**Background**

We run arc-welding cells in metalworking shops. We own the machines, work them in two shifts and pay for every repair. Most stoppages come from collisions, burnt leads and slow motor changes. We need a six-axis jointed robot arm on its own floor stand to carry the welding torch, 400 a year.

**Goals**

- Carry 6 kg, with its centre of gravity up to 50 mm beyond the tool face, at a reach of 1,400 mm from the swivel axis to the wrist centre.
- Ranges and speeds: swivel ±170° at 220°/s; shoulder −90° to +155° at 200°/s; elbow −85° to +165° at 220°/s; forearm roll ±180° at 410°/s; wrist bend ±135° at 410°/s; tool twist ±360° at 610°/s.
- Return to a taught point within ±0.1 mm.
- Hold every axis when the supply fails.
- Halt a runaway of swivel, shoulder or elbow mechanically. Whatever is damaged must be renewable on site.
- Let a fitter change any motor without dismantling the arm, and set the axes to zero without measuring instruments.
- Support the torch cable behind the arm against a pull of 150 N.

**Constraints**

- Tool face to ISO 9409-1-40-4-M6.
- The cell's steel floor plate has four M16 threads on a 300 mm square. The foot may cover a 400 mm square. Leads arrive from behind.
- The arm's base stands at least 300 mm above the floor.
- Arm and stand together weigh at most 220 kg and hang from one hoist hook.
- The existing cabinet has six 200 V servo drives and 24 V brake outputs. Its two leads end in EN 175301-801 hoods, sizes 10B and 6B.
- The arm's own leads must be protected from spatter, and the connection point closed to IP54.

# The design

**What the torch asks of each joint**

I start with the arm stretched out level. Reach fixes the links: 155 mm from swivel to shoulder, 615 to the elbow, then 618 along the forearm and 125 up, so 155 + 615 + √(618² + 125²) = 1,400 mm. My estimated masses are 26 kg for the lower arm, 18 for the elbow, 9 for the forearm and 4 for the wrist. With the payload 50 mm off the flange, the shoulder holds 9.81 × (26 × 0.29 + 18 × 0.615 + 9 × 1.03 + 4 × 1.26 + 6 × 1.40), about 405 N m. The elbow holds about 110. Two shifts a day mean that I set these against rated torque, not peak.

The shoulder gets a 2 kW motor and a 121:1 cycloidal reducer rated at 600 N m. The motor gives 6.37 × 121 × 0.8 = 617 N m, and 200°/s needs 4,030 rpm of its 5,000. The elbow gets 750 W and 137:1, rated at 245 N m, and turns at 5,020 rpm of 6,000.

The swivel carries no weight but all the inertia, about 53 kg m² at full reach. Reaching 220°/s in 0.2 s takes about 1,020 N m at the reducer, whose peak is 1,225. It uses the shoulder's motor.

**One arm, no linkage**

A parallel linkage would let the elbow motor sit at the shoulder. That motor weighs 3.35 kg, so the linkage saves 3.35 × 9.81 × 0.615 = 20 N m of the shoulder's 600, and its rods stand in the way of a 250° elbow. I put the motor on the elbow and hang the lower arm on one side of both joints.

The lower arm is a hollow ductile iron casting with 7 mm walls. In aluminium it would be some 12 kg lighter and relieve the shoulder of about 35 N m, but bend more than twice as far. The shoulder can spare the torque. For the housings from the elbow outward I choose aluminium, because the mass sits further out. At 400 a year, sand casting suits the turret, arm and housings: cores hollow the turret and the arm, and the seats are then milled.

Twelve M10 screws join the arm to the shoulder reducer. At 48 kN preload and 0.15 friction they hold (8 × 0.052 + 4 × 0.033) × 48 × 0.15 = 3.9 kN m against a peak of 1.5.

**Leads and spatter**

Twelve motor leads make a bundle 34 mm across. A solid swivel reducer would send it round the outside through 340° of swing. I take a hollow one, with a sleeve of 42 mm bore through it, and stand the motor beside it. Gears of 21 and 75 teeth bring the ratio to 116:1. Their backlash is 0.07 mm at a 75 mm radius, which becomes 0.07 / 75 / 32.54 × 1,400 = 0.04 mm at full reach. That is already a large share of the repeatability, so the pair is lapped together.

Wrist motors at the wrist would add 2 × 0.83 kg at the far end and drag leads through the roll axis, nearest the arc. I place all three small motors above the elbow, at the rear of the forearm's gear case, and nothing electric passes the roll axis. The roll motor drives a hollow 50:1 strain wave unit through 40 and 64 teeth. Bend and twist go forward on two shafts, one inside the other, then through mitre gears and toothed belts to 50:1 units at the wrist. At full speed the three motors turn at 5,470, 5,840 and 5,080 rpm of 6,000. Rolling and bending also turn these shafts, and the controller corrects for it.

The twist shaft is a 12 mm bar, 448 mm between bearings. It whirls at about 7,200 rpm and runs at 5,080; an 8 mm bar would whirl at 4,800. Round it runs the bend shaft, a 22 mm tube, inside an aluminium forearm tube of 76 mm outside and 50 inside.

The roll reducer's crossed roller bearing alone carries the forearm. It bears about 75 N m at rest and, by estimate, 246 in a 0.2 s shoulder ramp, of 258 allowed. An emergency stop gives about 620, of 1,000. That bends the tube with 620,000 / 35,000 = 18 MPa.

The harness crosses shoulder and elbow in two loops, each in a silicone-coated glass sheath and gripped at both ends by split grommets. Between them it runs inside the lower arm. With only the loops sheathed, the leads would lie bare to spatter at the stand, above the swivel and at the motors. So the same sheath covers the bundle from the connector box through column and swivel to the first bracket, and each lead from its bracket to its motor.

**The stand**

I estimate 7 kN on each anchor in an emergency stop, so about 2 × 7 × 0.3 = 4.2 kN m on the stand. Two 12 mm side cheeks alone, 64 mm deep at the column, would see 256 MPa, above the yield of S235. Two cross webs close them into a box, and the same moment gives 42 MPa at the harness notches. The arms that carry the top plate's rear see about 140 MPa. Laser-cut plate, welded, needs no pattern. The connector box sits between the cheeks, with welded sides, a floor bedded in sealant and a sponge gasket squeezed by 30 %.

**Stops that are meant to bend**

A cast lug as the only stop would pass a runaway's blow into the turret, which can't be replaced without dismantling the arm. I press C45 posts into bosses instead. They bend, are drawn out by a thread in their end, and are renewed. The swivel's post is 22 mm thick on a spigot 40 mm long, since it stops the most mass; its buffer meets a lug on the base 1° past each end. Only 11 mm is free below this post, too little to draw out its spigot without lifting the turret off its reducer. A notch 60 mm wide in the front edges of base and top plate makes the room. With the swivel at −80°, even a post bent by 45° comes out downward, as its end then reaches 31 × sin 45° + 11 × cos 45° = 30 mm to the side. The shoulder's posts are 20 mm thick. The elbow's are 13 mm thick on a spigot 25 mm across, so that they yield before their aluminium sockets. The folding stop is a post on the arm's inner face, which meets a milled lug 0.25° past the range.

**Building and repairing it**

The welded stand comes first, then base, swivel reducer and turret, shoulder, lower arm and elbow. The forearm is built complete on the bench and goes on with six M6 screws. The three small motors follow from behind, then the leads.

The swivel, roll and bend motors come out with their pinions on. The swivel motor must rise 65 mm, and the shoulder's harness loop stands 17 mm above it, so that loop's bracket is unscrewed first. The twist motor's coupling is loosened through a port in its mount. At shoulder and elbow, a hex key goes through the 9 mm grease duct in the arm's hub and backs out the screw that holds the input gear on the motor shaft. The arm must be propped first, because the motor carries the brake. One 4 mm gauge pin then zeroes each axis, dropping through one link into the next.

**Check against the brief**

- Payload and reach: met on rated torque, 405 of 600 N m at the shoulder and 9.81 × (6 × 0.165 + 4 × 0.015) = 10 of 21 at the bend, and 1,400 mm. When any two of swivel, shoulder and elbow accelerate together, the controller lengthens their ramps from 0.2 to 0.4 s to spare the roll bearing. All three together would load it with about √((75 + 171 + 98)² + 211²) = 404 N m at 0.2 s, of 258 allowed; at 0.4 s it bears √((75 + 85 + 49)² + 106²) = 234. Both this and the 246 of the shoulder alone rest on estimated masses and come within a tenth of 258, so the bearing isn't shown to hold. Its load has to be worked out from weighed parts, and the ramps lengthened to suit, before release.
- Speeds: met on motor speed. The swivel's motor turns at 220 / 6 × 116.2 = 4,260 rpm of 5,000, and the bend's, with the roll at full speed too, at 68.3 × 51 × 53 / 31 = 5,960 of 6,000. The mitre gears can run at top speed only in short moves; their life is to be tested.
- Ranges: met, except at the elbow. −85° holds with the forearm unrolled and the lower arm near upright. Rolled, the wrist cover can meet the turret from −82°, and sooner with the arm far forward. The controller fences off these poses, so this target is missed in part. I ask the buyer whether the cells need these poses. If so, turret and wrist cover must be reshaped for the rolled ones near upright. Those far forward stay fenced off: with the lower arm 120° forward, the folded wrist would lie inside the turret's gear room.
- Repeatability ±0.1 mm: to be tested.
- Holding without supply: every motor has a brake; its holding torque is to be tested.
- Runaway: missed at the elbow's folding stop, which has next to no reserve at full speed. Its post must be thicker; what the aluminium lug and the elbow reducer then bear has to be worked out. The other stops are to be tested, and so is whether the M8 thread of the swivel's post can pull it from its press fit.
- Motor change and zeroing: met, with a harness bracket to unscrew for the swivel motor.
- Torch cable: met. A 5 × 28 mm S355 strip sees 186 MPa at 150 N, and yields at 355.
- Tool face, floor threads and cabinet hoods: met, with four M6 on a 40 mm circle, four M16 screws on a 300 mm square, and inlets of sizes 10B and 6B that face the rear.
- Foot and base height: met, 350 mm square and 342 mm.
- Mass: I budget 180 kg, but the links add up to about 196, under the limit of 220; to be weighed. The hook takes an M10 eye, good for 230 kg, over the centre of gravity in the transport pose. The stand then hangs on the brakes of shoulder and elbow, so a safe lift is missed as yet. A steel brace must be screwed across each of these joints for transport, to bear the lift without the brakes. At rest that is up to 196 × 9.81 × 0.126 = 242 N m at the shoulder and 196 × 9.81 × 0.09 = 173 N m at the elbow, and more in a jolt. The braces' section and their threads in the castings have to be worked out, and the lift is then to be tested. The model below has neither these braces nor the thicker folding post, and isn't released until both are in. Nor does it have the reshaped turret and wrist cover, which wait for the buyer's answer.
- Spatter protection: met, as the leads run in the glass sheath or inside the lower arm all the way from the connector box to the motors. The sheathed bundle is 36 mm across in the swivel's 42 mm bore; whether it still twists freely there is to be tested. The life of the loops is to be tested.
- IP54: to be tested.

design.py (build123d, millimetres) builds the pieces and their assembly, and ends with product, the parts list, where each made piece names the folder of its shop programs. Its other words: bodies: what moves as one, the first standing still; joins: how the copies of a body hold; joints: a tree, each at 0 in the pose drawn; couples: gears, screws, belts and cables; cables: drawn only; order: each copy with the way it comes from, and how far; show: about six seconds of the product at work; stands: false if it is held, hung or bolted down; mounted: what a wall, door or bench holds; yearly: how many are made in a year; spec: the ratings, loads, sizes and flows of such a product; drives: what moves each axis; tools: tool points with their payload. Part 1 of 5:

FILE: design.py
"""Six-axis welding arm, 6 kg and 1,400 mm, on its pedestal."""

import math
from dataclasses import dataclass, replace
from functools import cache
from types import SimpleNamespace as Sizes

from build123d import *


PITCH = {3: 0.5, 4: 0.7, 5: 0.8, 6: 1, 8: 1.25, 10: 1.5, 12: 1.75, 16: 2}
CLEAR = {3: 3.4, 4: 4.5, 5: 5.5, 6: 6.6, 8: 9, 10: 11, 16: 17.5}
HEAD = {3: (5.5, 2.5), 4: (7, 3), 5: (8.5, 4), 6: (10, 5), 8: (13, 6), 10: (16, 8), 12: (18, 10), 16: (24, 14)}  # ISO 4762: across, key
COUNTERBORE = {3: 6.5, 4: 7.5, 5: 9.5, 6: 11, 8: 14.5, 10: 17.5}
FIT = 0.04  # play of a pilot; it comes off the shaft
LEAD = -0.5  # lead-in chamfer: in an outline a third figure under 0 chamfers the corner, one over 0 rounds it
EDGE_BREAK = 0.5  # chamfer on cut edges that a hand or a lead meets
SLOT_PLAY, SLOT_RUN = 0.02, 1  # a dowel's slot is so much wider than its dowel, and so much longer than wide
ZERO_PIN = 4  # each axis is zeroed with a gauge pin, which drops through one link into the next at the joint's zero


@dataclass(frozen=True)
class Holes:
    """Like holes in a face. The plane lies at their mouths, with z out of the metal."""

    plane: Plane
    points: list
    d: float
    depth: float
    kind: str = "drill"  # drill, tap, ream or slot
    through: bool = False
    seat: tuple = (0, 0)  # counterbore: across, deep
    sink: float = 0  # countersink: across
    fine: float = 0  # pitch, if not coarse

    @property
    def pitch(self):
        return self.fine or PITCH[self.d]

    @property
    def core(self):
        """The drill that goes first."""
        return {"drill": self.d, "ream": self.d - 0.2}.get(self.kind) or round(self.d - self.pitch + 0.001, 1)

    @property
    def drilled(self):
        """How deep that drill's full diameter goes."""
        return self.depth + (0 if self.through or self.kind == "drill" else 1 if self.kind == "ream" else 2 * self.pitch)

    def places(self, lift=0):
        """Where a screw's head bears, hole by hole."""
        return [self.plane.location * Pos(u, v, lift - self.seat[1]) for u, v in self.points]


def face(origin, out, x=None):
    """The plane through origin that looks along the named axis."""
    way = {"+X": (1, 0, 0), "-X": (-1, 0, 0), "+Y": (0, 1, 0), "-Y": (0, -1, 0), "+Z": (0, 0, 1), "-Z": (0, 0, -1)}[out]
    return Plane(origin, x or ((0, 1, 0) if "X" in out else (1, 0, 0)), way)


def top(z):
    return face((0, 0, z), "+Z")


def under(z):
    return face((0, 0, z), "-Z")


def polar(radius, angle):
    return radius * math.cos(math.radians(angle)), radius * math.sin(math.radians(angle))


def circle(pcd, count, first=0):
    return [polar(pcd / 2, first + 360 * k / count) for k in range(count)]


def corners(u, v, at=(0, 0)):
    return [(at[0] + a * u / 2, at[1] + b * v / 2) for a, b in ((1, 1), (-1, 1), (-1, -1), (1, -1))]


def flipped(points):
    """The same points, seen from the other side."""
    return [(u, -v) for u, v in points]


def clearance(plane, points, screw, depth, sunk=0):
    return Holes(plane, points, CLEAR[screw], depth, through=True, seat=(COUNTERBORE[screw], sunk) if sunk else (0, 0))


def tapped(plane, points, screw, depth, through=False):
    return Holes(plane, points, screw, depth, "tap", through)


def reamed(plane, points, d, depth, through=False):
    return Holes(plane, points, d, depth, "ream", through)


def slotted(plane, points, dowel_d, depth):
    """For a dowel that only clocks a piece. The slot points through the plane's origin, at the pilot or the other dowel that locates the piece."""
    return Holes(plane, points, dowel_d + SLOT_PLAY, depth, "slot")


def grease_port(plane, point, depth, seat=(16, 2)):
    """M10 x 1, for a DIN 908 plug."""
    return Holes(plane, [point], 10, depth, "tap", True, seat, fine=1)


def stop_sockets(plane, points, post):
    return Holes(plane, points, post.spigot, post.depth + 3, "ream", sink=post.spigot + 1)


def outlet(plane, depth):
    """A duct and its M6 thread: old grease leaves here while new is pumped in."""
    return Holes(plane, [(0, 0)], 5, depth, through=True), tapped(plane, [(0, 0)], 6, 9)


# ---------------------------------------------------------------- skeleton
ANCHOR_OUT = 27  # the anchor screws go so far into a steel floor plate or cell frame, tapped M16, not into concrete; each bears 7 kN in an emergency stop, and holds 150
BASE_Z, TURRET_Z = 342, 407  # undersides above the foot plate's
SHOULDER_X, SHOULDER_H = 155, 224  # axis 2 from axis 1, and above the turret's underside
ARM_LENGTH, ELBOW_RISE, FOREARM_LENGTH, FLANGE_X = 615, 125, 618, 115
ARM_LEAN, FOREARM_PITCH = 20.5, 1.8
TURRET_SIDE, ELBOW_SIDE = -124, -84  # the faces that the lower arm passes
DRAFT = 1.5

# ---------------------------------------------------------------- bought motors: face at z = 0, shaft along +z
# A motor's power and encoder plugs differ in thread and insert, so that neither fits the other's socket.
BIG_PLUG = Sizes(d=27, length=32, thread=23, kind="power, 6 poles, 600 V 30 A", grams=60)
MIDDLE_PLUG = Sizes(d=20, length=28, thread=16, kind="power, 6 poles, 600 V 20 A", grams=35)
SMALL_PLUG = Sizes(d=13, length=22, thread=10, kind="power, 6 poles, 600 V 10 A", grams=10)
ENCODER_PLUG = Sizes(d=15, length=28, thread=12, kind="signal, shielded, A-coded, 8 poles, 30 V 2 A", grams=15)
SMALL_ENCODER_PLUG = Sizes(d=10, length=22, thread=8, kind="signal, shielded, 6 poles, 30 V 1.5 A", grams=7)
PLUG_GAP = 12  # room for a finger
MOTOR_130 = Sizes(name="AC servo motor 2 kW 200 V 6.37 N m, 3,000 to 5,000 rpm, 130 frame, with oil seal, thermal protector, 24 V brake and absolute encoder", frame=130, pilot=110, pilot_h=6, pcd=145, screw=8,
                  flange=12, shaft=22, shoulder=26, shaft_l=55, key=6, end_screw=6, stator=118, brake=52, encoder=16, plugs=(BIG_PLUG, ENCODER_PLUG), grams=(5500, 1800, 1200, 300))
MOTOR_80 = Sizes(name="AC servo motor 750 W 200 V 2.39 N m, 3,000 to 6,000 rpm, 80 frame, with 24 V brake and absolute encoder", frame=80, pilot=70, pilot_h=3, pcd=90, screw=6,
                 flange=8, shaft=19, shoulder=0, shaft_l=40, key=6, end_screw=5, stator=98, brake=40, encoder=26, plugs=(MIDDLE_PLUG, ENCODER_PLUG), grams=(1900, 650, 650, 150))
MOTOR_60 = Sizes(name="AC servo motor 200 W 200 V 0.64 N m, 3,000 to 6,000 rpm, 60 frame, with oil seal, 24 V brake and absolute encoder", frame=60, pilot=50, pilot_h=3, pcd=70, screw=5,
                 flange=7, shaft=14, shoulder=0, shaft_l=30, key=5, end_screw=0, stator=88, brake=39, encoder=30, plugs=(SMALL_PLUG, SMALL_ENCODER_PLUG), grams=(850, 250, 400, 100))
MOTOR_40 = Sizes(name="AC servo motor 150 W 200 V 0.48 N m, 3,000 to 6,000 rpm, 40 frame, with oil seal, 24 V brake and absolute encoder", frame=40, pilot=30, pilot_h=2.5, pcd=46, screw=4,
                 flange=5, shaft=8, shoulder=10, shaft_l=25, key=3, end_screw=3, stator=72, brake=34, encoder=22, plugs=(SMALL_PLUG, SMALL_ENCODER_PLUG), grams=(450, 120, 200, 60))
FLAT = 0.5  # depth of a set screw's flat
TERMINAL_D, TERMINAL_H = 54, 50  # the round terminal housing of the large motors
SOCKET_L = 7

# ---------------------------------------------------------------- pedestal
FOOT, FOOT_T, ANCHOR_PITCH = 350, 20, 300
TOP_PLATE, TOP_T = 300, 20
CHEEK_T, CHEEK_Y = 12, 125  # outer faces
COLUMN_H = BASE_Z - TOP_T - FOOT_T
COLUMN_BACK, COLUMN_FRONT, CHEEK_TIP = 46, 110, -114
CHEEK_TIP_H, CHEEK_ROOT_H, CHEEK_R = 25, 36, 46
CHEEK_OUTLINE = [(CHEEK_TIP, 0), (COLUMN_FRONT, 0), (COLUMN_FRONT, COLUMN_H), (CHEEK_TIP, COLUMN_H), (CHEEK_TIP, COLUMN_H - CHEEK_TIP_H, 16),
                 (COLUMN_BACK, COLUMN_H - CHEEK_ROOT_H, CHEEK_R), (COLUMN_BACK, CHEEK_ROOT_H, CHEEK_R), (CHEEK_TIP, CHEEK_TIP_H, 16)]
WEB_W, WEB_NOTCH_W, WEB_NOTCH_H = 2 * (CHEEK_Y - CHEEK_T), 60, 80  # the webs close the column to a box; a notch at each end of the rear one lets the harness in and out
BASE_PITCH, BASE_DOWELS = 250, [(125, -108), (-125, 108)]
DRAIN_AT, HARNESS_HOLE = (-6, -90), 90
BOX_T, BOX_BEND, BOX_BACK, BOX_FRONT, BOX_W, BOX_H, BOX_SLOPE = 3, 3, -126, 2, 176, 75, 15
BOX_GAP, BOX_FLANGE, BOX_LIP, BOX_LIP_W = 0.5, 18, 8, 150
# The box is IP54: its sides are welded in, its floor is bedded in sealant, and the lid squeezes a sponge strip onto its rim by 30 %.
BOX_SIDE_T, GASKET_W, GASKET_T, GASKET_SQUEEZE = 2, 10, 5, 1.5
BOX_RIM = BOX_H - GASKET_T + GASKET_SQUEEZE
LID_IN, LID_TOP, LID_BENT = BOX_W / 2 + BOX_SIDE_T + BOX_GAP, BOX_H + BOX_T, BOX_BEND + BOX_T + 1
BOX_SCREWS, LID_SCREWS = corners(74, 116, (-57, 0)), corners(80, 2 * LID_IN + 30, (-60, 0))
LID_BACK = (BOX_BACK - 1, BOX_BACK + 17)  # at its feet, at its top
EARTH_AT, BOND_AT = (-140, -96), (-97, 8)  # the earth screws: outside for the site, inside for the power inlet and the earth bar
LOCK_WASHER_T, LUG_T, LUG_L, LUG_BARREL = 0.6, 1, 16, 6.4
EARTH_BAR, EARTH_BAR_WAYS = (10, 52, 8), [-10 - 6 * k for k in range(6)]  # a way for each motor's earth core
FOOT_ANCHORS = Holes(top(FOOT_T), corners(ANCHOR_PITCH, ANCHOR_PITCH), 18, FOOT_T, through=True, sink=18 + 2 * EDGE_BREAK)
FOOT_BOX_TAPS = tapped(top(FOOT_T), BOX_SCREWS + LID_SCREWS + [BOND_AT], 5, 10)
FOOT_EARTH_TAP = tapped(top(FOOT_T), [EARTH_AT], 10, FOOT_T, True)
TOP_TAPS = tapped(top(TOP_T), corners(BASE_PITCH, BASE_PITCH), 16, TOP_T, True)
TOP_PILOTS = Holes(under(0), TOP_TAPS.points, CLEAR[8], TOP_T, through=True, sink=TOP_TAPS.d + 2 * EDGE_BREAK)  # their countersinks stay, at the threads' open ends
TOP_DOWELS = reamed(top(TOP_T), BASE_DOWELS, 8, TOP_T, True)
GROMMET_Z, GROMMET_HOLE = 42, 44
BOX_REAR = Plane((BOX_BACK, 0, 0), (0, -1, 0), (-math.cos(math.radians(BOX_SLOPE)), 0, math.sin(math.radians(BOX_SLOPE))))  # outer face; y runs up it
BOX_REAR_L = 74.5
POWER_INLET = Sizes(at=(-41, 42), window=(60, 35), screws=(83, 32), flange=93, insert=(57, 27), hood=73)  # size 10B, EN 175301-801
SIGNAL_INLET = Sizes(at=(47, 42), window=(48, 35), screws=(70, 32), flange=80, insert=(44, 27), hood=60)  # size 6B
INLETS, INLET_T, HOOD_H, PEGS = (POWER_INLET, SIGNAL_INLET), 4, 43, (16, 34)
BOARD, BOARD_T, BOARD_AT, BOARD_PITCH, STANDOFF_D, STANDOFF_H = (72, 76), 1.6, (-52, 0), (64, 68), 4.2, 5
BOARD_OUTLET, CELL_AT, CELL_PEGS = (2, -26), (16, 25), [(6, -2.75), (-6, -49.25)]  # the pegs of an AA holder

# ---------------------------------------------------------------- harness
LEADS = dict(zip([(motor, kind) for motor in ("Swivel", "Shoulder", "Elbow", "Roll", "Bend", "Twist") for kind in ("power", "encoder")],
                 zip((9, 6, 9, 6, 7, 6, 7, 6, 7, 6, 7, 6), [(4.6, 0), (0, 6.2), (-4.6, 0), (0, -6.2), *circle(27, 8)])))  # diameter, place in the bundle
ARM_LEADS, SHEATH_D = list(LEADS.values())[4:], 36  # the ring of eight that goes on through the lower arm, and the spatter sheath round it
GRIP = 0.4  # a grommet's holes are so much smaller than their leads
BRACKET_POINTS, BRACKET_EYE, BRACKET_R, BRACKET_SIDE = [(0, -14), (0, -34)], (48, 33), 30, 24
BRACKET_FOOT = [(18, -6), (18, -8), (-8, -8, 4), (-8, -42, 4), (30, -42, 6), (78, -14, 6), (78, -6)]

# ---------------------------------------------------------------- axis 1
SWIVEL = Sizes(name="hollow cycloidal reducer, size 50C, 32.54:1, 490 N m, with angular main bearings", ratio=32.54, flange=222, spigot=182, carrier=150, hollow=54,
               seat_z=30, flange_z=(13, 35), length=66, input=70, input_top=75, pilot=60)
SWIVEL_CASE_POINTS, SWIVEL_CARRIER_POINTS, SWIVEL_INPUT_POINTS = circle(204, 12, -95), circle(118, 9, 30), circle(78, 6)
BASE_SIDE, BASE_T, BASE_RELIEF, BASE_FOOT = 300, 20, 6, 48
COLLAR_D, COLLAR_BORE, COLLAR_H, BASE_BOSS = 256, 232, 62, 162
SLEEVE_D, SLEEVE_BORE, SLEEVE_FLANGE, SLEEVE_FLANGE_T, SLEEVE_L, SLEEVE_Z = 48, 42, 76, 5, 156, 11
SLEEVE_POINTS, SLEEVE_RING_Z, SLEEVE_GROOVE = circle(63, 4, 45), 12, (46.8, 2.8)  # an O-ring seals the sleeve in the base
SWIVEL_STOP_R, SWIVEL_STOP_ANGLE = 143, 80  # the turret's post; it meets the lug opposite 1 degree past each end of the range
LUG_ROWS = [(BASE_T - 1, 149, 14), (29, 148.5, 9.5), (46, 148, 9)]  # z, reach, half the thickness
SWIVEL_ZERO_AT = polar(122, 150)
STOP_NOTCH = (40, 60, 8)  # length, width and corner; it is centred on the front edges of base and top plate, so that half its length cuts in
BASE_BOLTS = clearance(top(BASE_T), corners(BASE_PITCH, BASE_PITCH), 16, BASE_T)
BASE_BOLT_SEATS = replace(BASE_BOLTS, seat=(27, 2))
BASE_CARRIER_HOLES = clearance(under(BASE_RELIEF), flipped(SWIVEL_CARRIER_POINTS), 10, SWIVEL.seat_z - BASE_RELIEF, 11)
BASE_SLEEVE_TAPS = tapped(under(SLEEVE_Z + SLEEVE_FLANGE_T), SLEEVE_POINTS, 4, 9)
BASE_DOWEL_HOLE, BASE_SLOT = reamed(under(0), flipped(BASE_DOWELS[:1]), 8, 9), slotted(under(0), flipped(BASE_DOWELS[1:]), 8, 9)
BASE_DRAIN_TAP = replace(tapped(under(BASE_RELIEF), flipped([DRAIN_AT]), 12, BASE_T - BASE_RELIEF, True), seat=(20, 2))
BASE_FIXTURE_TAPS = tapped(top(BASE_T), circle(282, 2, 90), 8, BASE_T - BASE_RELIEF, True)  # they hold the casting on the mill
BASE_ZERO = reamed(top(COLLAR_H), [SWIVEL_ZERO_AT], ZERO_PIN, 8)
SLEEVE_PROFILE = [(SLEEVE_BORE, 0, -1), (SLEEVE_FLANGE - 1, 0, LEAD), (SLEEVE_FLANGE - 1, SLEEVE_FLANGE_T, LEAD), (SLEEVE_D + 2 - FIT, SLEEVE_FLANGE_T),
                  (SLEEVE_D + 2 - FIT, 19, LEAD), (SLEEVE_D, 19), (SLEEVE_D, SLEEVE_L, -1), (SLEEVE_BORE, SLEEVE_L, -1)]
SLEEVE_HOLES = clearance(under(0), SLEEVE_POINTS, 4, SLEEVE_FLANGE_T)
DRAIN_D, DRAIN_L, DRAIN_THREAD, DRAIN_BORE, DRAIN_NIPPLE, DRAIN_NECK, DRAIN_RELIEF = 16, 86, 12, 6.8, 12, 9.6, 3.5  # it empties the well inside the collar
DRAIN_PROFILE = [(DRAIN_BORE, -DRAIN_L), (DRAIN_D, -DRAIN_L, -1.5), (DRAIN_D, 0), (DRAIN_NECK, 0), (DRAIN_NECK, DRAIN_RELIEF), (DRAIN_THREAD, DRAIN_RELIEF),
                 (DRAIN_THREAD, DRAIN_NIPPLE, -1.2), (DRAIN_BORE, DRAIN_NIPPLE)]
DRAIN_TAP = tapped(under(-DRAIN_L), [(0, 0)], 8, 12)
# The stops of axes 1 to 3 are solid posts, pressed into bosses. In a runaway a post bends and takes the blow, and is then drawn by its thread and renewed.
# On axis 1, which swings the most mass, it is the thickest, on a long spigot in a tall boss.
# On axis 3, in aluminium, it is thin on a wide spigot: it holds the drive's peak with 105 N m, bends at 185 and takes 80 J in 25 degrees, with 110 MPa in its socket.
STOP_D, STOP_FOOT, STOP_TIGHT = 26, 3, 0.04
SWIVEL_POST = Sizes(core=22, height=34, foot=STOP_D, root=0.4, spigot=22, depth=40, boss=44, tap=8)
POST = Sizes(core=20, height=34, foot=STOP_D, root=0.4, spigot=20, depth=20, boss=42, tap=8)
ELBOW_POST = Sizes(core=13, height=27, foot=28, root=1, spigot=25, depth=20, boss=48, tap=6)
for post in SWIVEL_POST, POST, ELBOW_POST:
    post.profile = [(0, -post.depth), (post.spigot + STOP_TIGHT, -post.depth, -1), (post.spigot + STOP_TIGHT, 0, 0.4), (post.foot, 0, -0.3), (post.foot, STOP_FOOT), (post.core, STOP_FOOT, post.root),
                    (post.core, post.height, -1), (0, post.height)]
    post.boss_profile = [(0, 0), (post.boss, 0), (post.boss - 3, post.depth + 1, 2), (0, post.depth + 1)]
    post.buffer = (post.core - 0.5, STOP_D, post.height - STOP_FOOT)  # it is stretched over its post
    post.thread = tapped(top(post.height), [(0, 0)], post.tap, 10)

SWIVEL_MODULE, SWIVEL_TEETH, PINION_TEETH, SWIVEL_MOTOR_ANGLE = 2, 75, 21, 100
SWIVEL_MOTOR_AT = polar(SWIVEL_MODULE * (SWIVEL_TEETH + PINION_TEETH) / 2, SWIVEL_MOTOR_ANGLE)
# Taken off each gear's teeth, by module. The swivel's pair has 0.07 in all, which is 0.04 at full reach.
BACKLASH = {1: 0.06, 1.5: 0.09, 2: 0.035}  # that pair is lapped together after hardening
GEAR_Z, GEAR_W, GEAR_BEARING_Z = BASE_Z + SWIVEL.seat_z + SWIVEL.input_top - TURRET_Z, 16, 68
BEARINGS = {"688": (8, 16, 5, 10.6), "6804": (20, 32, 7, 23.8), "6812": (60, 78, 10, 66), "63802": (15, 24, 7, 17.8)}  # bore, outside, width, inner ring
SEAT_688, SEAT_6804 = (outside - tight for (_, outside, *_), tight in zip(BEARINGS.values(), (0.01, 0.02)))  # K7 and N7
SLIP_688, SLIP_6804, SLIP_6812 = (outside + 0.02 for _, outside, *_ in list(BEARINGS.values())[:3])  # G7, for an outer ring that floats or goes in blind
GEAR_SEAT_END = GEAR_BEARING_Z + BEARINGS["6812"][2] + 1  # the reducer locates the centre gear; the outer ring floats, 1 under the end of its seat
CENTRE_GEAR_D, CENTRE_HUB_L = SWIVEL_MODULE * (SWIVEL_TEETH + 2), GEAR_BEARING_Z - GEAR_Z
CENTRE_GEAR_PROFILE = [(SWIVEL.pilot, 0, LEAD), (CENTRE_GEAR_D, 0, LEAD), (CENTRE_GEAR_D, GEAR_W, LEAD), (65, GEAR_W, 1), (65, CENTRE_HUB_L), (60, CENTRE_HUB_L),
                       (60, CENTRE_HUB_L + 10, LEAD), (52, CENTRE_HUB_L + 10, LEAD), (52, 4), (SWIVEL.pilot, 4)]
CENTRE_GEAR_HOLES = clearance(top(GEAR_W), SWIVEL_INPUT_POINTS, 6, GEAR_W)
PINION_D, PINION_L, PINION_W = SWIVEL_MODULE * (PINION_TEETH + 2), 50, 18
PINION_PROFILE = [(MOTOR_130.shaft, 0, LEAD), (34, 0, LEAD), (34, PINION_L - PINION_W, 1), (PINION_D, PINION_L - PINION_W, LEAD), (PINION_D, PINION_L, LEAD), (MOTOR_130.shaft, PINION_L, LEAD)]

# ---------------------------------------------------------------- axes 2 and 3: z = 0 on the housing's side, +z toward the lower arm
SHOULDER = Sizes(name="cycloidal reducer, size 60N, 121:1, 600 N m, with angular main bearings and input gear", ratio=121, motor=MOTOR_130, grams=(4100, 4500, 300),
                 flange=183, spigot=151, output=128, input=36, seal=(36, 50, 7), flange_z=(-30, -10), rear=-62, out_z=6, motor_z=-86,
                 case_points=circle(168, 16, 11.25), case_screw=(8, 35), hub_screw=(10, 55), hub_sunk=12, rings=(104, 66), spread=(22, 34), end_screw=(6, 30),
                 cap=248, cap_points=circle(222, 12), hub=(196, 168), post=POST, stops=[polar(143, 216), polar(143, 256)], bracket=(80, 180),
                 dowel=8, recess=(43, 42, 28), zero=(85, 130))
ELBOW = Sizes(name="cycloidal reducer, size 25N, 137:1, 245 N m, with angular main bearings and input gear", ratio=137, motor=MOTOR_80, grams=(1700, 1900, 200),
              flange=133, spigot=112, output=94, input=30, seal=(30, 42, 7), flange_z=(-24, -8), rear=-54, out_z=5, motor_z=-76,
              case_points=circle(123, 16, 11.25), case_screw=(5, 30), hub_screw=(8, 55), hub_sunk=10, rings=(77, 48), spread=(24, 42), end_screw=(5, 35),
              cap=166, cap_points=circle(152, 4, 45), hub=(144, 128), post=ELBOW_POST, stops=[polar(120, 51), polar(120, 69)], bracket=(62, 72),
              dowel=6, recess=(31, 33, 32), zero=(62, 180))
HUB_FACE, HUB_GAP, HUB_PILOT, HUB_RECESS = 52, 2, 3, 2  # a hub's recess, round each group of screws: radius, width, half its angle
for joint in SHOULDER, ELBOW:
    joint.floor = joint.rear - 2
    joint.boss = joint.output + 16
    joint.hub_points = [polar(pcd / 2, side + step * spread) for side in (0, 180) for pcd, spread, steps in zip(joint.rings, joint.spread, ((-1.5, -0.5, 0.5, 1.5), (-0.5, 0.5))) for step in steps]
    joint.bores = [(joint.flange + 2, joint.flange_z[0]), (joint.spigot, joint.floor), (joint.seal[1], joint.floor - joint.seal[2]), (joint.input + 6, joint.motor_z)]
    joint.case_taps = tapped(top(joint.flange_z[0]), joint.case_points, joint.case_screw[0], joint.case_screw[1] - joint.flange_z[1] + joint.flange_z[0] + 2)
    joint.motor_taps = tapped(under(joint.motor_z), circle(joint.motor.pcd, 4, 45), joint.motor.screw, 15 if joint is SHOULDER else 14)
    joint.bracket_face = Plane(under(joint.motor_z).location * Rot(0, 0, joint.bracket[1]) * Pos(joint.bracket[0], BRACKET_SIDE))
    joint.bracket_taps = tapped(joint.bracket_face, BRACKET_POINTS, 5, 10)
    joint.cap_taps = tapped(top(0), joint.cap_points, 4, 9)
    joint.cap_holes = Holes(top(joint.out_z), joint.cap_points, CLEAR[4], joint.out_z, through=True, sink=9)
    joint.cap_profile = [(joint.boss + 2, 0), (joint.flange - 6, 0), (joint.flange - 6, -1.5), (joint.flange + 2 - FIT, -1.5, LEAD), (joint.flange + 2 - FIT, 0), (joint.cap, 0),
                         (joint.cap, joint.out_z, -1), (joint.boss + 2, joint.out_z, LEAD)]
    joint.stop_sockets = stop_sockets(top(0), joint.stops, joint.post)
    joint.dowel_at = [(0, joint.rings[0] / 2)]
    joint.hub_slot = slotted(under(joint.out_z), flipped(joint.dowel_at), joint.dowel, 9)
    joint.hub_zero = reamed(under(joint.out_z + HUB_GAP), flipped([polar(*joint.zero)]), ZERO_PIN, HUB_FACE - joint.out_z - HUB_GAP, True)
    joint.hub_holes = clearance(top(HUB_FACE), joint.hub_points, joint.hub_screw[0], HUB_FACE - joint.out_z, joint.hub_sunk)
    joint.hub_port = Holes(top(HUB_FACE), [(0, 0)], 10, 14, "tap", seat=(24 if joint is SHOULDER else 20, 3), fine=1)
    joint.hub_duct = Holes(top(HUB_FACE), [(0, 0)], 9, HUB_FACE - joint.out_z, through=True)
# At zero the lower arm is upright and the forearm square to it. The pin then finds a hole in the shoulder's cap, and the long groove in the elbow's.
SHOULDER_CAP_ZERO = reamed(top(SHOULDER.out_z), [polar(SHOULDER.zero[0], SHOULDER.zero[1] + 90)], ZERO_PIN, SHOULDER.out_z, True)
CAP_GROOVES, CAP_GROOVE_DEPTH = [(ELBOW.zero[0], ELBOW.zero[1] - 90), (77, -30)], 3  # from that radius to the rim, at that angle

# ---------------------------------------------------------------- turret: origin on axis 1, at its underside
WALL_T, RING_D, RING_T, PAD_R, PAD_W = 12, 262, 20, 141, 84
SHOULDER_FACE = face((SHOULDER_X, TURRET_SIDE, SHOULDER_H), "-Y")
TURRET_TAIL, TURRET_NOSE, WALL_END, WALL_BEVEL, STAY_PAD = -150, 137, 125, 7, (-110, 114)
WALL_OUTLINE = [(TURRET_TAIL, 0), (WALL_END, 0), (WALL_END, 48, 24), (218, 112), (SHOULDER_X, SHOULDER_H), (43, 288), (-20, 158, 150), (-97, 100, 10), STAY_PAD, (-134, 90), (TURRET_TAIL, 36, 60)]
ARCH_X, ARCH_W, ARCH_Z = 29, 120, (18, 110)
FLOOR_D, FLOOR_T = 304, 16
DRUM_D, DRUM_STEP, DOME_D, DOME_BORE, DECK, DECK_T = 228, 52, 182, 164, 95, 12
TOWER_D, TOWER_BORE, TOWER_FLOOR, MOTOR_PAD, MOTOR_PAD_T = 94, 76, 25, 132, 22
BARREL_D = (204, 196)  # behind the ring and at the motor
BARREL = [(0, 13), (BARREL_D[0] + 4, 13), (BARREL_D[1], SHOULDER.motor_z, 6), (0, SHOULDER.motor_z)]  # its cone, drawn on past the ring
# The shoulder stands on a closed box. The swivel's peak torque twists it by 0.7 mrad, with 80 MPa at most.
LEG_BACK, LEG_H, LEG_ROOT = -50, 200, 5
LEG_BEVEL = (5, 12)
LEG_OUTLINE = [(ARCH_X + ARCH_W / 2 + 5, TURRET_SIDE), (TURRET_NOSE, TURRET_SIDE, 24), (158, -103, 24), (152, LEG_BACK, 22), (56, LEG_BACK, 10)]
LEG_ROOM = [(102, TURRET_SIDE + WALL_T, 8), (132, TURRET_SIDE + WALL_T, 12), (145, -99, 12), (141, LEG_BACK - WALL_T, 10), (77, LEG_BACK - WALL_T, 8)]
LEG_ROOF = Plane(Pos(145, 0, 118) * Rot(0, 24, 0))
LEG_WINDOW_FACE, LEG_WINDOW, LEG_DRAIN_AT, LEG_DRAIN = face((114, LEG_BACK, 92), "+Y"), (44, 26), (122, -88), 24  # they hold its core, and the lower one drains it
SWIVEL_SEAL = (SLEEVE_D, 62, 8)
SWIVEL_BORE_H = 31
DOWEL_POINT = SWIVEL_CASE_POINTS[2]  # under the shoulder, where no key reaches
TOWER_POINTS = SWIVEL_CASE_POINTS[6:8]
STEP_POINTS = [p for p in SWIVEL_CASE_POINTS if p != DOWEL_POINT and p not in TOWER_POINTS]
TURRET_STEP_HOLES = clearance(top(DRUM_STEP), STEP_POINTS, 10, DRUM_STEP)
TURRET_TOWER_HOLES = clearance(top(TOWER_FLOOR), TOWER_POINTS, 10, TOWER_FLOOR)
TURRET_SLOT = slotted(under(0), flipped([DOWEL_POINT]), 8, 9)
TURRET_STOP_AT = polar(SWIVEL_STOP_R, SWIVEL_STOP_ANGLE)
TURRET_STOP_SOCKET = stop_sockets(under(0), flipped([TURRET_STOP_AT]), SWIVEL_POST)
TURRET_ZERO = reamed(under(0), flipped([SWIVEL_ZERO_AT]), ZERO_PIN, FLOOR_T, True)
TURRET_FIXTURE_TAPS, KEY_WAY = tapped(top(FLOOR_T), [polar(134, a) for a in (35, 190)], 8, FLOOR_T, True), 20  # they hold the casting on the mill
TURRET_MOTOR_TAPS = tapped(top(DECK), [(SWIVEL_MOTOR_AT[0] + u, SWIVEL_MOTOR_AT[1] + v) for u, v in circle(MOTOR_130.pcd, 4, 45)], 8, 15)
TURRET_PORT = grease_port(top(DECK), (-62, -20), DECK_T)
# The grease of axes 1 and 2 goes in at one plug and out at another.
TOWER_PORT = grease_port(face((SWIVEL_MOTOR_AT[0], SWIVEL_MOTOR_AT[1] + TOWER_D / 2 + 2, TOWER_FLOOR + 6), "+Y"), (0, 0), 12, (16, 3))
BARREL_PORT = Holes(face((SHOULDER_X, TURRET_SIDE - SHOULDER.motor_z, SHOULDER_H + 74), "+Y"), [(0, 0)], 10, 10, "tap", fine=1)
BARREL_DUCT = Holes(BARREL_PORT.plane, [(0, 0)], 9, SHOULDER.floor - SHOULDER.motor_z + 2)
TURRET_SPARE_TAPS = tapped(face((-96, TURRET_SIDE, 69), "-Y"), circle(32, 4), 5, WALL_T, True)  # for the welder's fittings
RIM_ANGLE = 57
TURRET_RIM_TAP = tapped(Plane(SHOULDER_FACE.location * Rot(0, 0, RIM_ANGLE) * face((RING_D / 2, 0, -RING_T / 2), "+X").location), [(0, 0)], 6, 12)
STAY_T, STAY_W, STAY_L, STAY_Y = 5, 28, 154, -110
STAY_FACE = Plane((STAY_PAD[0], STAY_Y, STAY_PAD[1]), (-1, 0, -1), (-1, 0, 1))
STAY_POINTS, STAY_EYE = [(9, 0), (24, 0)], (140, 0)
TURRET_STAY_TAPS = tapped(STAY_FACE, STAY_POINTS, 5, 9)
KNOB_D, KNOB_H = 14, 7
KNOB_PROFILE = [(5, 0), (KNOB_D, 0, LEAD), (KNOB_D, KNOB_H, 3), (5, KNOB_H)]

# ---------------------------------------------------------------- lower arm: x from the shoulder to the elbow, z across
ARM_WALL = 7
ARM_ROWS = [  # x, crown, inner face, half the width, half the crown's width
    (0, -175, -134, 90, 76), (50, -190, -134, 83, 63), (100, -202, -134, 71, 45), (150, -207, -133, 59, 29), (220, -203, -127, 50, 20), (300, -194, -117, 45, 17),
    (380, -183, -105, 44, 16), (450, -173, -97, 48, 19), (510, -163, -94, 55, 32), (565, -150, -94, 63, 47), (ARM_LENGTH, -135, -94, 66, 55)]
ARM_FLANK = 0.42  # the share of the depth that slopes
ARM_HUBS = [(SHOULDER, face((0, TURRET_SIDE, 0), "-Y")), (ELBOW, face((ARM_LENGTH, ELBOW_SIDE, 0), "-Y", (-1, 0, 0)))]
SHOULDER.scoop = Sizes(mouth=84, window=(76, 106), half=(50, 38), crest=150, crest_half=25, rise=42)
ELBOW.scoop = Sizes(mouth=62, window=(62, 94), half=(44, 36), crest=140, crest_half=17, rise=42)
HUB_WRAP = 18  # how far the room inside reaches back round each hub
ARM_PORTS, ARM_PORT = (232, 408), (70, 40)  # where the harness enters and leaves, in the inner face
PORT_FACES, PORT_SLOPE = (-125.5, -101.5), 7  # the inner face at each port
ARM_SPARE_TAPS = [tapped(face((x, y, 0), "-Y"), [(0, -10), (0, 10)], 5, 10, True) for x, y in ((162, -207), (456, -172))]  # for the torch cable's clamps

# ---------------------------------------------------------------- elbow housing: origin on axis 3, x along the forearm
ELBOW_FACE = face((0, ELBOW_SIDE, 0), "-Y")
ELBOW_D, ELBOW_WALL_T, ELBOW_WALL_EDGE = 168, 12, 8
CASE_X, CASE_D, CASE_LIFT, CASE_WALL = (73, 110), 168, 15, 13
ELBOW_WALL = [(0, 0), (80, -26), (100, 60), (100, 151), (0, 151, 10), (-25, 78)]
ELBOW_WEB = [(0, 0), (80, -26), (100, 60), (100, 100), (85, 100), (CASE_X[0], 83), (CASE_X[0], 72, 8), (40, 72)]
# Swung back, the lower arm meets the housing's two posts, one behind the other. Folded, a post on the arm's inner face meets a lug under the gear case,
# a quarter of a degree past the range. It must halt a runaway within 3 degrees, before the wrist reaches the shoulder, but has next to no reserve at full speed: its post must be thicker.
ELBOW_RANGE, FOLD_AT, FOLD_BUFFER = (-85, 165), (104, 30), (ELBOW_POST.buffer[0], 16, ELBOW_POST.buffer[2])
FOLD_BOSS = [(0, ELBOW.out_z), (38, ELBOW.out_z, 2), (41, ELBOW.out_z + ELBOW_POST.depth + 1, 2), (0, ELBOW.out_z + ELBOW_POST.depth + 1)]
FOLD_SOCKET = stop_sockets(under(ELBOW.out_z), flipped([FOLD_AT]), ELBOW_POST)
FOLD_TOUCH = Vector(FOLD_AT).rotate(Axis.Z, -90 - ELBOW_RANGE[0] + 0.25) + Vector(polar(FOLD_BUFFER[1] / 2, 135))
FOLD_LUG_X, FOLD_LUG_TOP, FOLD_LUG_SIDES, FOLD_STOCK = (80, 106), 106, (-8, -38), 3  # its face rises at 45 degrees, and is milled where the post strikes it
FOLD_LUG = [*[(x, FOLD_TOUCH.Y - FOLD_STOCK + x - FOLD_TOUCH.X, 3) for x in FOLD_LUG_X], *[(x, FOLD_LUG_TOP) for x in FOLD_LUG_X[::-1]]]
FOLD_CUT, FOLD_CUT_W, FOLD_CUT_DEPTH = (-7, 16), 10, 26
FOLD_CUT_AT = Plane(ELBOW_FACE.location * Pos(FOLD_TOUCH) * Rot(0, 0, 45) * Pos(0, -FOLD_CUT_W / 2))
ROLL_MODULE, ROLL_TEETH, ROLL_PINION_TEETH, ROLL_MOTOR_ANGLE = 1, 64, 40, 8
ROLL_MOTOR_AT = polar(ROLL_MODULE * (ROLL_TEETH + ROLL_PINION_TEETH) / 2, ROLL_MOTOR_ANGLE)
BEND_TEETH, BEND_PINION_TEETH, BEND_MOTOR_ANGLE = 53, 31, 170  # of the roll gears' module
BEND_MOTOR_AT = polar(ROLL_MODULE * (BEND_TEETH + BEND_PINION_TEETH) / 2, BEND_MOTOR_ANGLE)
# Both pairs of gears run in one closed room, four fifths full of semi-fluid grease, so that they dip in every pose.
CHAMBER = [((0, 0), 45), (ROLL_MOTOR_AT, 22), (BEND_MOTOR_AT, 18.5)]
SEAL_LAND, SEAL_CORD, SEAL_GROOVE = 3, 1.5, (2, 1.15)  # the O-ring round it: how far outside, how thick, its groove's width and depth
PILOT_RING, PILOT_DEPTH = (2.6, 0.8), 4  # an O-ring of 1 mm lies round each motor's pilot, in a step so much wider and so deep
CASE_FRONT, CASE_REAR = face((CASE_X[1], 0, ELBOW_RISE), "+X"), face((CASE_X[0], 0, ELBOW_RISE), "-X")
# The roll and bend motors come out with their pinions on. The bend motor's pilot is smaller than its pinion, and carries a ring that fits a wider seat.
CENTRING_D, CENTRING_BORE, CENTRING_L = 35, MOTOR_40.pilot - FIT - 0.02, 3.5
CENTRING_PROFILE = [(CENTRING_BORE, 0), (CENTRING_D - FIT, 0), (CENTRING_D - FIT, CENTRING_L, -0.3), (CENTRING_BORE, CENTRING_L, -0.3)]
WRIST_MOTORS = [(MOTOR_60, ROLL_MOTOR_AT, MOTOR_60.pilot, 2 * CHAMBER[1][1]), (MOTOR_40, BEND_MOTOR_AT, CENTRING_D, CENTRING_D),
                (MOTOR_40, (0, 0), MOTOR_40.pilot, MOTOR_40.pilot)]  # each with its seat and its way through the wall
CASE_MOTOR_TAPS = [tapped(CASE_REAR, flipped([(at[0] + u, at[1] + v) for u, v in circle(m.pcd, 4, 45)]), m.screw, 8.5) for m, at, *_ in WRIST_MOTORS]  # blind
ROLL_POINTS, ROLL_DOWELS, CASE_BOSS = [polar(66, a) for a in (48, 90, 132, 228, 270, 312)], [polar(58, a) for a in (69, 249)], 17
CASE_TAPS, CASE_DOWELS = tapped(CASE_FRONT, ROLL_POINTS, 6, 14), reamed(CASE_FRONT, ROLL_DOWELS, 6, 9)
ELBOW_PORT = grease_port(face((0, ELBOW_SIDE - ELBOW.motor_z, 0), "+Y"), (-49, 0), ELBOW.floor - ELBOW.motor_z)
CASE_PORT = grease_port(face((98, CASE_D / 2, ELBOW_RISE + 12), "+Y"), (0, 0), 15, (16, 1.5))
# For a lifting eye, DIN 580 M10. In the pose as drawn, which is the one for transport, it lies over the centre of gravity and 800 above it.
CASE_EYE_TAP = replace(tapped(top(ELBOW_RISE + CASE_LIFT + CASE_D / 2), [(97, 0)], 10, 21), seat=(25, 2))

# ---------------------------------------------------------------- axis 4 and forearm
# The reducer's crossed roller bearing alone carries the forearm. With 6 kg 50 off the flange, which is the wrist's limit, it bears 75 N m at rest, and with the arm stretched,
# in ramps of 0.2 s, 173 from the elbow, 224 from the swivel and 246 from the shoulder, of 258 allowed; in an emergency stop 620, of 1,000.
ROLL = Sizes(name="hollow strain wave reducer, size 25, 50:1, 39 N m, sealed, with long keyed input and crossed roller bearing", ratio=50, case=85, case_x=(140, 168), boss=66, boss_x=119,
             bearing_x=173, output=110, out_x=180, input=38, seat=36, hollow=29, input_x=100, case_points=circle(77, 12, 15), out_points=circle(102, 12, 15), dowel=[(0, 48)], zero=[(48, 0)])
ROLL_RING_X, ROLL_FACE_RING = 156, 38  # O-rings round its case and in its output's face
HOUSING_D, HOUSING_LIFT, HOUSING_L, NECK_D, NECK_L = 156, 6, 40, 110, 52
HOUSING_SEAT, HOUSING_BORE, HOUSING_RECESS, HOUSING_RECESS_L = ROLL.case_x[0] - CASE_X[1], ROLL.boss + 2, 88, 5
HOUSING_HOLES = clearance(top(HOUSING_L), ROLL_POINTS, 6, HOUSING_L, 12)
HOUSING_DOWEL, HOUSING_SLOT = reamed(under(0), flipped(ROLL_DOWELS[:1]), 6, 9), slotted(under(0), flipped(ROLL_DOWELS[1:]), 6, 9)
HOUSING_ZERO = reamed(top(NECK_L), ROLL.zero, ZERO_PIN, 8)
HOUSING_LOBE = [(0, 0), (58, 0), (57, 10, 2), (0, 10)]  # it covers the O-ring beside the roll pinion
HOUSING_CASE_HOLES = clearance(under(HOUSING_RECESS_L), ROLL.case_points, 4, HOUSING_SEAT - HOUSING_RECESS_L)
ROLL_GEAR_D, ROLL_GEAR_W, ROLL_GEAR_L, ROLL_GEAR_HUB = ROLL_MODULE * (ROLL_TEETH + 2), 9, 17, 48
ROLL_GEAR_PROFILE = [(ROLL.seat, 0, LEAD), (ROLL_GEAR_D, 0, -0.3), (ROLL_GEAR_D, ROLL_GEAR_W, -0.3), (ROLL_GEAR_HUB, ROLL_GEAR_W, 1), (ROLL_GEAR_HUB, ROLL_GEAR_L, LEAD), (ROLL.seat, ROLL_GEAR_L, -0.3)]
ROLL_GEAR_TAP = tapped(face((ROLL_GEAR_HUB / 2, 0, 13), "+X"), [(0, 0)], 4, 7, True)
ROLL_PINION_D, ROLL_PINION_L, ROLL_PINION_W = ROLL_MODULE * (ROLL_PINION_TEETH + 2), 32, 10
ROLL_PINION_PROFILE = [(MOTOR_60.shaft, 0, LEAD), (28, 0, LEAD), (28, ROLL_PINION_L - ROLL_PINION_W, 1), (ROLL_PINION_D, ROLL_PINION_L - ROLL_PINION_W, -0.3),
                       (ROLL_PINION_D, ROLL_PINION_L, -0.3), (MOTOR_60.shaft, ROLL_PINION_L, LEAD)]
ROLL_PINION_TAP = tapped(face((14, 0, 11), "+X"), [(0, 0)], 4, 6, True)
SPINDLE_X, TUBE_X, TUBE_END = ROLL.out_x, 195, 447
ROOT_D, TUBE_FLANGE, TUBE_FLANGE_T, TUBE_D, TUBE_BORE, TUBE_PILOT = 120, 104, 14, 76, 52, 56
COLLAR_L, COLLAR_SKIRT, COLLAR_SPIGOT, TUBE_L = TUBE_X - SPINDLE_X, ROLL.out_x - ROLL.case_x[1], 5, TUBE_END - TUBE_X
# Lip seals at both ends of the bend shaft and of the twist shaft in it keep the grease of gear room and wrist out of the tube.
BEND_SEAL, TWIST_SEALS = (20, 30, 5), ((10, 15, 3), (12, 16, 3))
# The bend shaft's rear bearing floats. A wave spring behind it presses the shaft, its front bearing and that one's ring against the wrist, with 90 N against the mitre gear's 28.
WAVE_SPRING, SPRING_SEAT = (26, 31.8, 2), 8
REAR_6804_X = SPINDLE_X + SPRING_SEAT + WAVE_SPRING[2]
COLLAR_PROFILE = [(BEND_SEAL[1], 0, LEAD), (ROLL.output, 0), (ROLL.output, -COLLAR_SKIRT, LEAD), (ROOT_D, -COLLAR_SKIRT, -3), (ROOT_D, COLLAR_L, -2), (TUBE_PILOT - FIT, COLLAR_L),
                  (TUBE_PILOT - FIT, COLLAR_L + COLLAR_SPIGOT, LEAD), (SLIP_6804, COLLAR_L + COLLAR_SPIGOT, -1), (SLIP_6804, SPRING_SEAT), (WAVE_SPRING[0], SPRING_SEAT),
                  (WAVE_SPRING[0], BEND_SEAL[2]), (BEND_SEAL[1], BEND_SEAL[2])]
TUBE_POINTS, WRIST_POINTS, WRIST_DOWEL = circle(91, 8, 22.5), [polar(33, a) for a in (55, 125, 235, 305)], [(-33, 0)]
COLLAR_REDUCER_TAPS, COLLAR_TAPS = tapped(under(0), ROLL.out_points, 4, 9.5), tapped(top(COLLAR_L), TUBE_POINTS, 5, COLLAR_L, True)
ROOT_DOWEL = [(-45.5, 0)]
COLLAR_REDUCER_SLOT, COLLAR_TUBE_SLOT = slotted(under(0), flipped(ROLL.dowel), 4, 7), slotted(top(COLLAR_L), ROOT_DOWEL, 4, 7)
COLLAR_ZERO = reamed(top(COLLAR_L), ROLL.zero, ZERO_PIN, COLLAR_L, True)
TUBE_SEAT, SEAT_PLAY = 21, 0.3  # each seat is deeper than what lies in it, so that wrist and collar bear on the tube's ends
TUBE_PROFILE = [(TUBE_BORE - 2, COLLAR_SPIGOT + SEAT_PLAY), (TUBE_PILOT, COLLAR_SPIGOT + SEAT_PLAY), (TUBE_PILOT, 0, LEAD), (TUBE_FLANGE, 0, LEAD), (TUBE_FLANGE, TUBE_FLANGE_T, -1.5), (TUBE_D, TUBE_FLANGE_T, 3),
                (TUBE_D, TUBE_L, LEAD), (TUBE_PILOT, TUBE_L, LEAD), (TUBE_PILOT, TUBE_L - TUBE_SEAT - SEAT_PLAY), (TUBE_BORE - 2, TUBE_L - TUBE_SEAT - SEAT_PLAY)]
TUBE_HOLES = clearance(under(0), TUBE_POINTS, 5, TUBE_FLANGE_T)
TUBE_ROOT_DOWEL, TUBE_ZERO = reamed(under(0), ROOT_DOWEL, 4, TUBE_FLANGE_T, True), clearance(under(0), ROLL.zero, ZERO_PIN, TUBE_FLANGE_T)
TUBE_TAPS, TUBE_DOWEL = tapped(top(TUBE_L), WRIST_POINTS, 5, 13), reamed(top(TUBE_L), WRIST_DOWEL, 4, 7)
RING_L, RING_SEAL_Z = 15, 8.5
BEARING_RING_PROFILE = [(SEAT_6804, 0, LEAD), (TUBE_PILOT - FIT, 0, LEAD), (TUBE_PILOT - FIT, RING_L, LEAD), (BEND_SEAL[1], RING_L, -1.5), (BEND_SEAL[1], RING_SEAL_Z), (28, RING_SEAL_Z), (28, 7), (SEAT_6804, 7)]

# ---------------------------------------------------------------- wrist drive
BELT_PITCH, BELT_W, BELT_T, PULLEY_TEETH = 5, 9, 1.7, 18
GROOVE_R, GROOVE_DEPTH, GROOVE_TIP = 1.65, 2.2, 0.5  # HTD 5M, ISO 13050
PULLEY_D, PULLEY_FLANGE, PULLEY_HUB, PULLEY_L = round(BELT_PITCH * PULLEY_TEETH / math.pi - 1.14, 1), 32, 6, 16
SHAFT_D, RING_FACE = 8, 10.5  # the small shafts, and what may bear on their bearings' inner rings
# All are 3 wide, the width that the 8 mm shafts of the motors and the bores of the stock mitre gears come with.
KEY, SHORT_KEY = Sizes(shaft=SHAFT_D, key=3, length=10), Sizes(shaft=20, key=3, length=6)
ROLL_KEY = Sizes(shaft=ROLL.seat, key=KEY.key, length=KEY.length)  # the same key in the roll reducer's thin hollow input: 20 MPa at the motor's peak
PULLEY_PROFILE = [(SHAFT_D, -1), (RING_FACE, -1), (RING_FACE, 0), (PULLEY_FLANGE, 0, -0.3), (PULLEY_FLANGE, PULLEY_HUB), (PULLEY_D, PULLEY_HUB), (PULLEY_D, PULLEY_L, -0.3), (SHAFT_D, PULLEY_L, -0.3)]
HOLLOW_PULLEY_PROFILE = [(20, 0, -0.3), (PULLEY_FLANGE, 0, -0.3), (PULLEY_FLANGE, PULLEY_HUB), (PULLEY_D, PULLEY_HUB), (PULLEY_D, PULLEY_L, -0.3), (SEAT_688, PULLEY_L, -0.3),
                         (SEAT_688, PULLEY_L - 5), (14, PULLEY_L - 5), (14, PULLEY_L - 6), (20, PULLEY_L - 6)]
PULLEY_TAP = tapped(face((PULLEY_FLANGE / 2, 0, PULLEY_HUB / 2), "+X"), [(0, 0)], 3, PULLEY_FLANGE / 2 - 3, True)
HOLLOW_PULLEY_TAP, PULLEY_KEYWAY = replace(PULLEY_TAP, depth=7), 5.5
MITRE_MODULE, MITRE_TEETH, MITRE_FACE, MITRE_FRONT, MITRE_BACK, MITRE_SCREW = 1.5, 20, 7, 11, 24, 20  # distances from the apex
MITRE_KEY = (MITRE_FRONT + MITRE_BACK) / 2
HOLLOW_MITRE_FLOOR, HOLLOW_MITRE_BACK, HOLLOW_MITRE_SCREW, HUB_D, HUB_KEYWAY = 18, 27.5, 23.5, 30, 7.5
BEND_X, TWIST_X = -149.5, -112  # the cross shafts, from the wrist centre

# Each belt of the cheek goes on 1 mm slack. A ball bearing on an eccentric presses its back in by 4.5 to 11.5, which takes up 0.3 to 1.8 of the bend belt and 0.4 to 2.5 of the twist belt.
BELT_SLACK, IDLER_X, IDLER_PUSH, IDLER_THROW = 1, (-74, -46), 8, 3.5
IDLER_D, ECCENTRIC_D, IDLER_FOOT, IDLER_L, IDLER_POST_L = BEARINGS["63802"][1], 17.5, 2.5, 9.5, 12
IDLER_V = PULLEY_D / 2 + BELT_T - IDLER_PUSH + IDLER_D / 2
IDLER_SEAT, IDLER_WASHER = BEARINGS["63802"][0] + 0.01, (4.3, 12, 1)  # m5; the washer laps the inner ring and keeps it on
ECCENTRIC_PROFILE = [(0, 0), (ECCENTRIC_D, 0, -0.3), (ECCENTRIC_D, IDLER_FOOT), (IDLER_SEAT, IDLER_FOOT), (IDLER_SEAT, IDLER_L, -0.3), (0, IDLER_L)]
ECCENTRIC_HOLE, TOMMY_HOLE = (Holes(top(IDLER_L), [(u, 0)], d, IDLER_L, through=True) for u, d in ((-IDLER_THROW, 4.3), (5, 2)))
IDLER_POST_PROFILE = [(CLEAR[4], 0), (RING_FACE, 0, -0.2), (RING_FACE, IDLER_POST_L, -0.2), (CLEAR[4], IDLER_POST_L)]
BEND_GEAR_X, BEND_GEAR_D, BEND_GEAR_L, BEND_GEAR_RIM, BEND_GEAR_FLOOR = 82, ROLL_MODULE * (BEND_TEETH + 2), 17, (5, 12), 7
BEND_GEAR_PROFILE = [(SLIP_688, 0, LEAD), (24, 0, LEAD), (24, BEND_GEAR_RIM[0]), (BEND_GEAR_D, BEND_GEAR_RIM[0], -0.3), (BEND_GEAR_D, BEND_GEAR_RIM[1], -0.3), (HUB_D, BEND_GEAR_RIM[1]),
                     (HUB_D, BEND_GEAR_L, LEAD), (20, BEND_GEAR_L, LEAD), (20, BEND_GEAR_FLOOR), (14, BEND_GEAR_FLOOR), (14, 5.5), (SLIP_688, 5.5)]  # the twist shaft's rear bearing floats in it
BEND_GEAR_TAP = tapped(face((HUB_D / 2, 0, 14.5), "+X"), [(0, 0)], 3, 6, True)
BEND_PINION_D, BEND_PINION_L, BEND_PINION_W, BEND_PINION_WASHER = ROLL_MODULE * (BEND_PINION_TEETH + 2), 22, 12, (3.2, 12, 1)
BEND_PINION_PROFILE = [(MOTOR_40.shaft, 0, -0.2), (18, 0, LEAD), (18, BEND_PINION_L - BEND_PINION_W, 1), (BEND_PINION_D, BEND_PINION_L - BEND_PINION_W, -0.3),
                       (BEND_PINION_D, BEND_PINION_L, LEAD), (MOTOR_40.shaft, BEND_PINION_L, -0.2)]
BEND_SHAFT_X = (BEND_GEAR_X + BEND_GEAR_FLOOR, FOREARM_LENGTH + BEND_X - HOLLOW_MITRE_FLOOR)
BEND_SHAFT_L = BEND_SHAFT_X[1] - BEND_SHAFT_X[0]
BEND_SHOULDERS = (REAR_6804_X + BEARINGS["6804"][2] - BEND_SHAFT_X[0], TUBE_END - TUBE_SEAT - BEND_SHAFT_X[0])
BEND_TUBE_D, BEND_TUBE_BORE, TWIST_BAR_D = 22, 14, 12
BEND_SHAFT_PROFILE = [(BEND_TUBE_BORE, TWIST_SEALS[0][2]), TWIST_SEALS[0][1:], (TWIST_SEALS[0][1], 0, -0.3), (20, 0, LEAD), (20, BEND_SHOULDERS[0]), (BEND_TUBE_D, BEND_SHOULDERS[0]),
                      (BEND_TUBE_D, BEND_SHOULDERS[1]), (20, BEND_SHOULDERS[1]), (20, BEND_SHAFT_L, LEAD), (BEND_TUBE_BORE, BEND_SHAFT_L)]
TWIST_SHAFT_X = (68, FOREARM_LENGTH + TWIST_X + MITRE_BACK + 5)
TWIST_SHAFT_L = TWIST_SHAFT_X[1] - TWIST_SHAFT_X[0]
TWIST_SHOULDERS = (BEND_GEAR_X + 5 - TWIST_SHAFT_X[0], TWIST_SHAFT_L - 5 - MITRE_BACK + MITRE_FRONT)
TWIST_LAND = (TWIST_SEALS[0][0], TWIST_SHOULDERS[0], TWIST_SHOULDERS[0] + 6)  # the rear seal runs on it
TWIST_SHAFT_PROFILE = [(0, 0), (SHAFT_D, 0, LEAD), (SHAFT_D, TWIST_SHOULDERS[0]), (TWIST_LAND[0], TWIST_LAND[1], -0.2), (TWIST_LAND[0], TWIST_LAND[2]),
                       (TWIST_BAR_D, TWIST_LAND[2] + 2), (TWIST_BAR_D, TWIST_SHOULDERS[1]), (SHAFT_D, TWIST_SHOULDERS[1]),
                       (SHAFT_D, TWIST_SHAFT_L, LEAD), (0, TWIST_SHAFT_L)]
COUPLING_D, COUPLING_L, COUPLING_SCREWS, COUPLING_X = 25, 30, (5, 25), 51  # its bellows is fitted 0.3 short, and holds the twist shaft against its shim
COUPLING_PROFILE = [(SHAFT_D, 0, -0.3), (COUPLING_D, 0, LEAD), (COUPLING_D, COUPLING_L, LEAD), (SHAFT_D, COUPLING_L, -0.3)]
COUPLING_TAPS = tapped(face((COUPLING_D / 2, 0, 0), "+X"), [(0, z) for z in COUPLING_SCREWS], 3, 9, True)
MOUNT_L, MOUNT_BORE = 33, 26.5
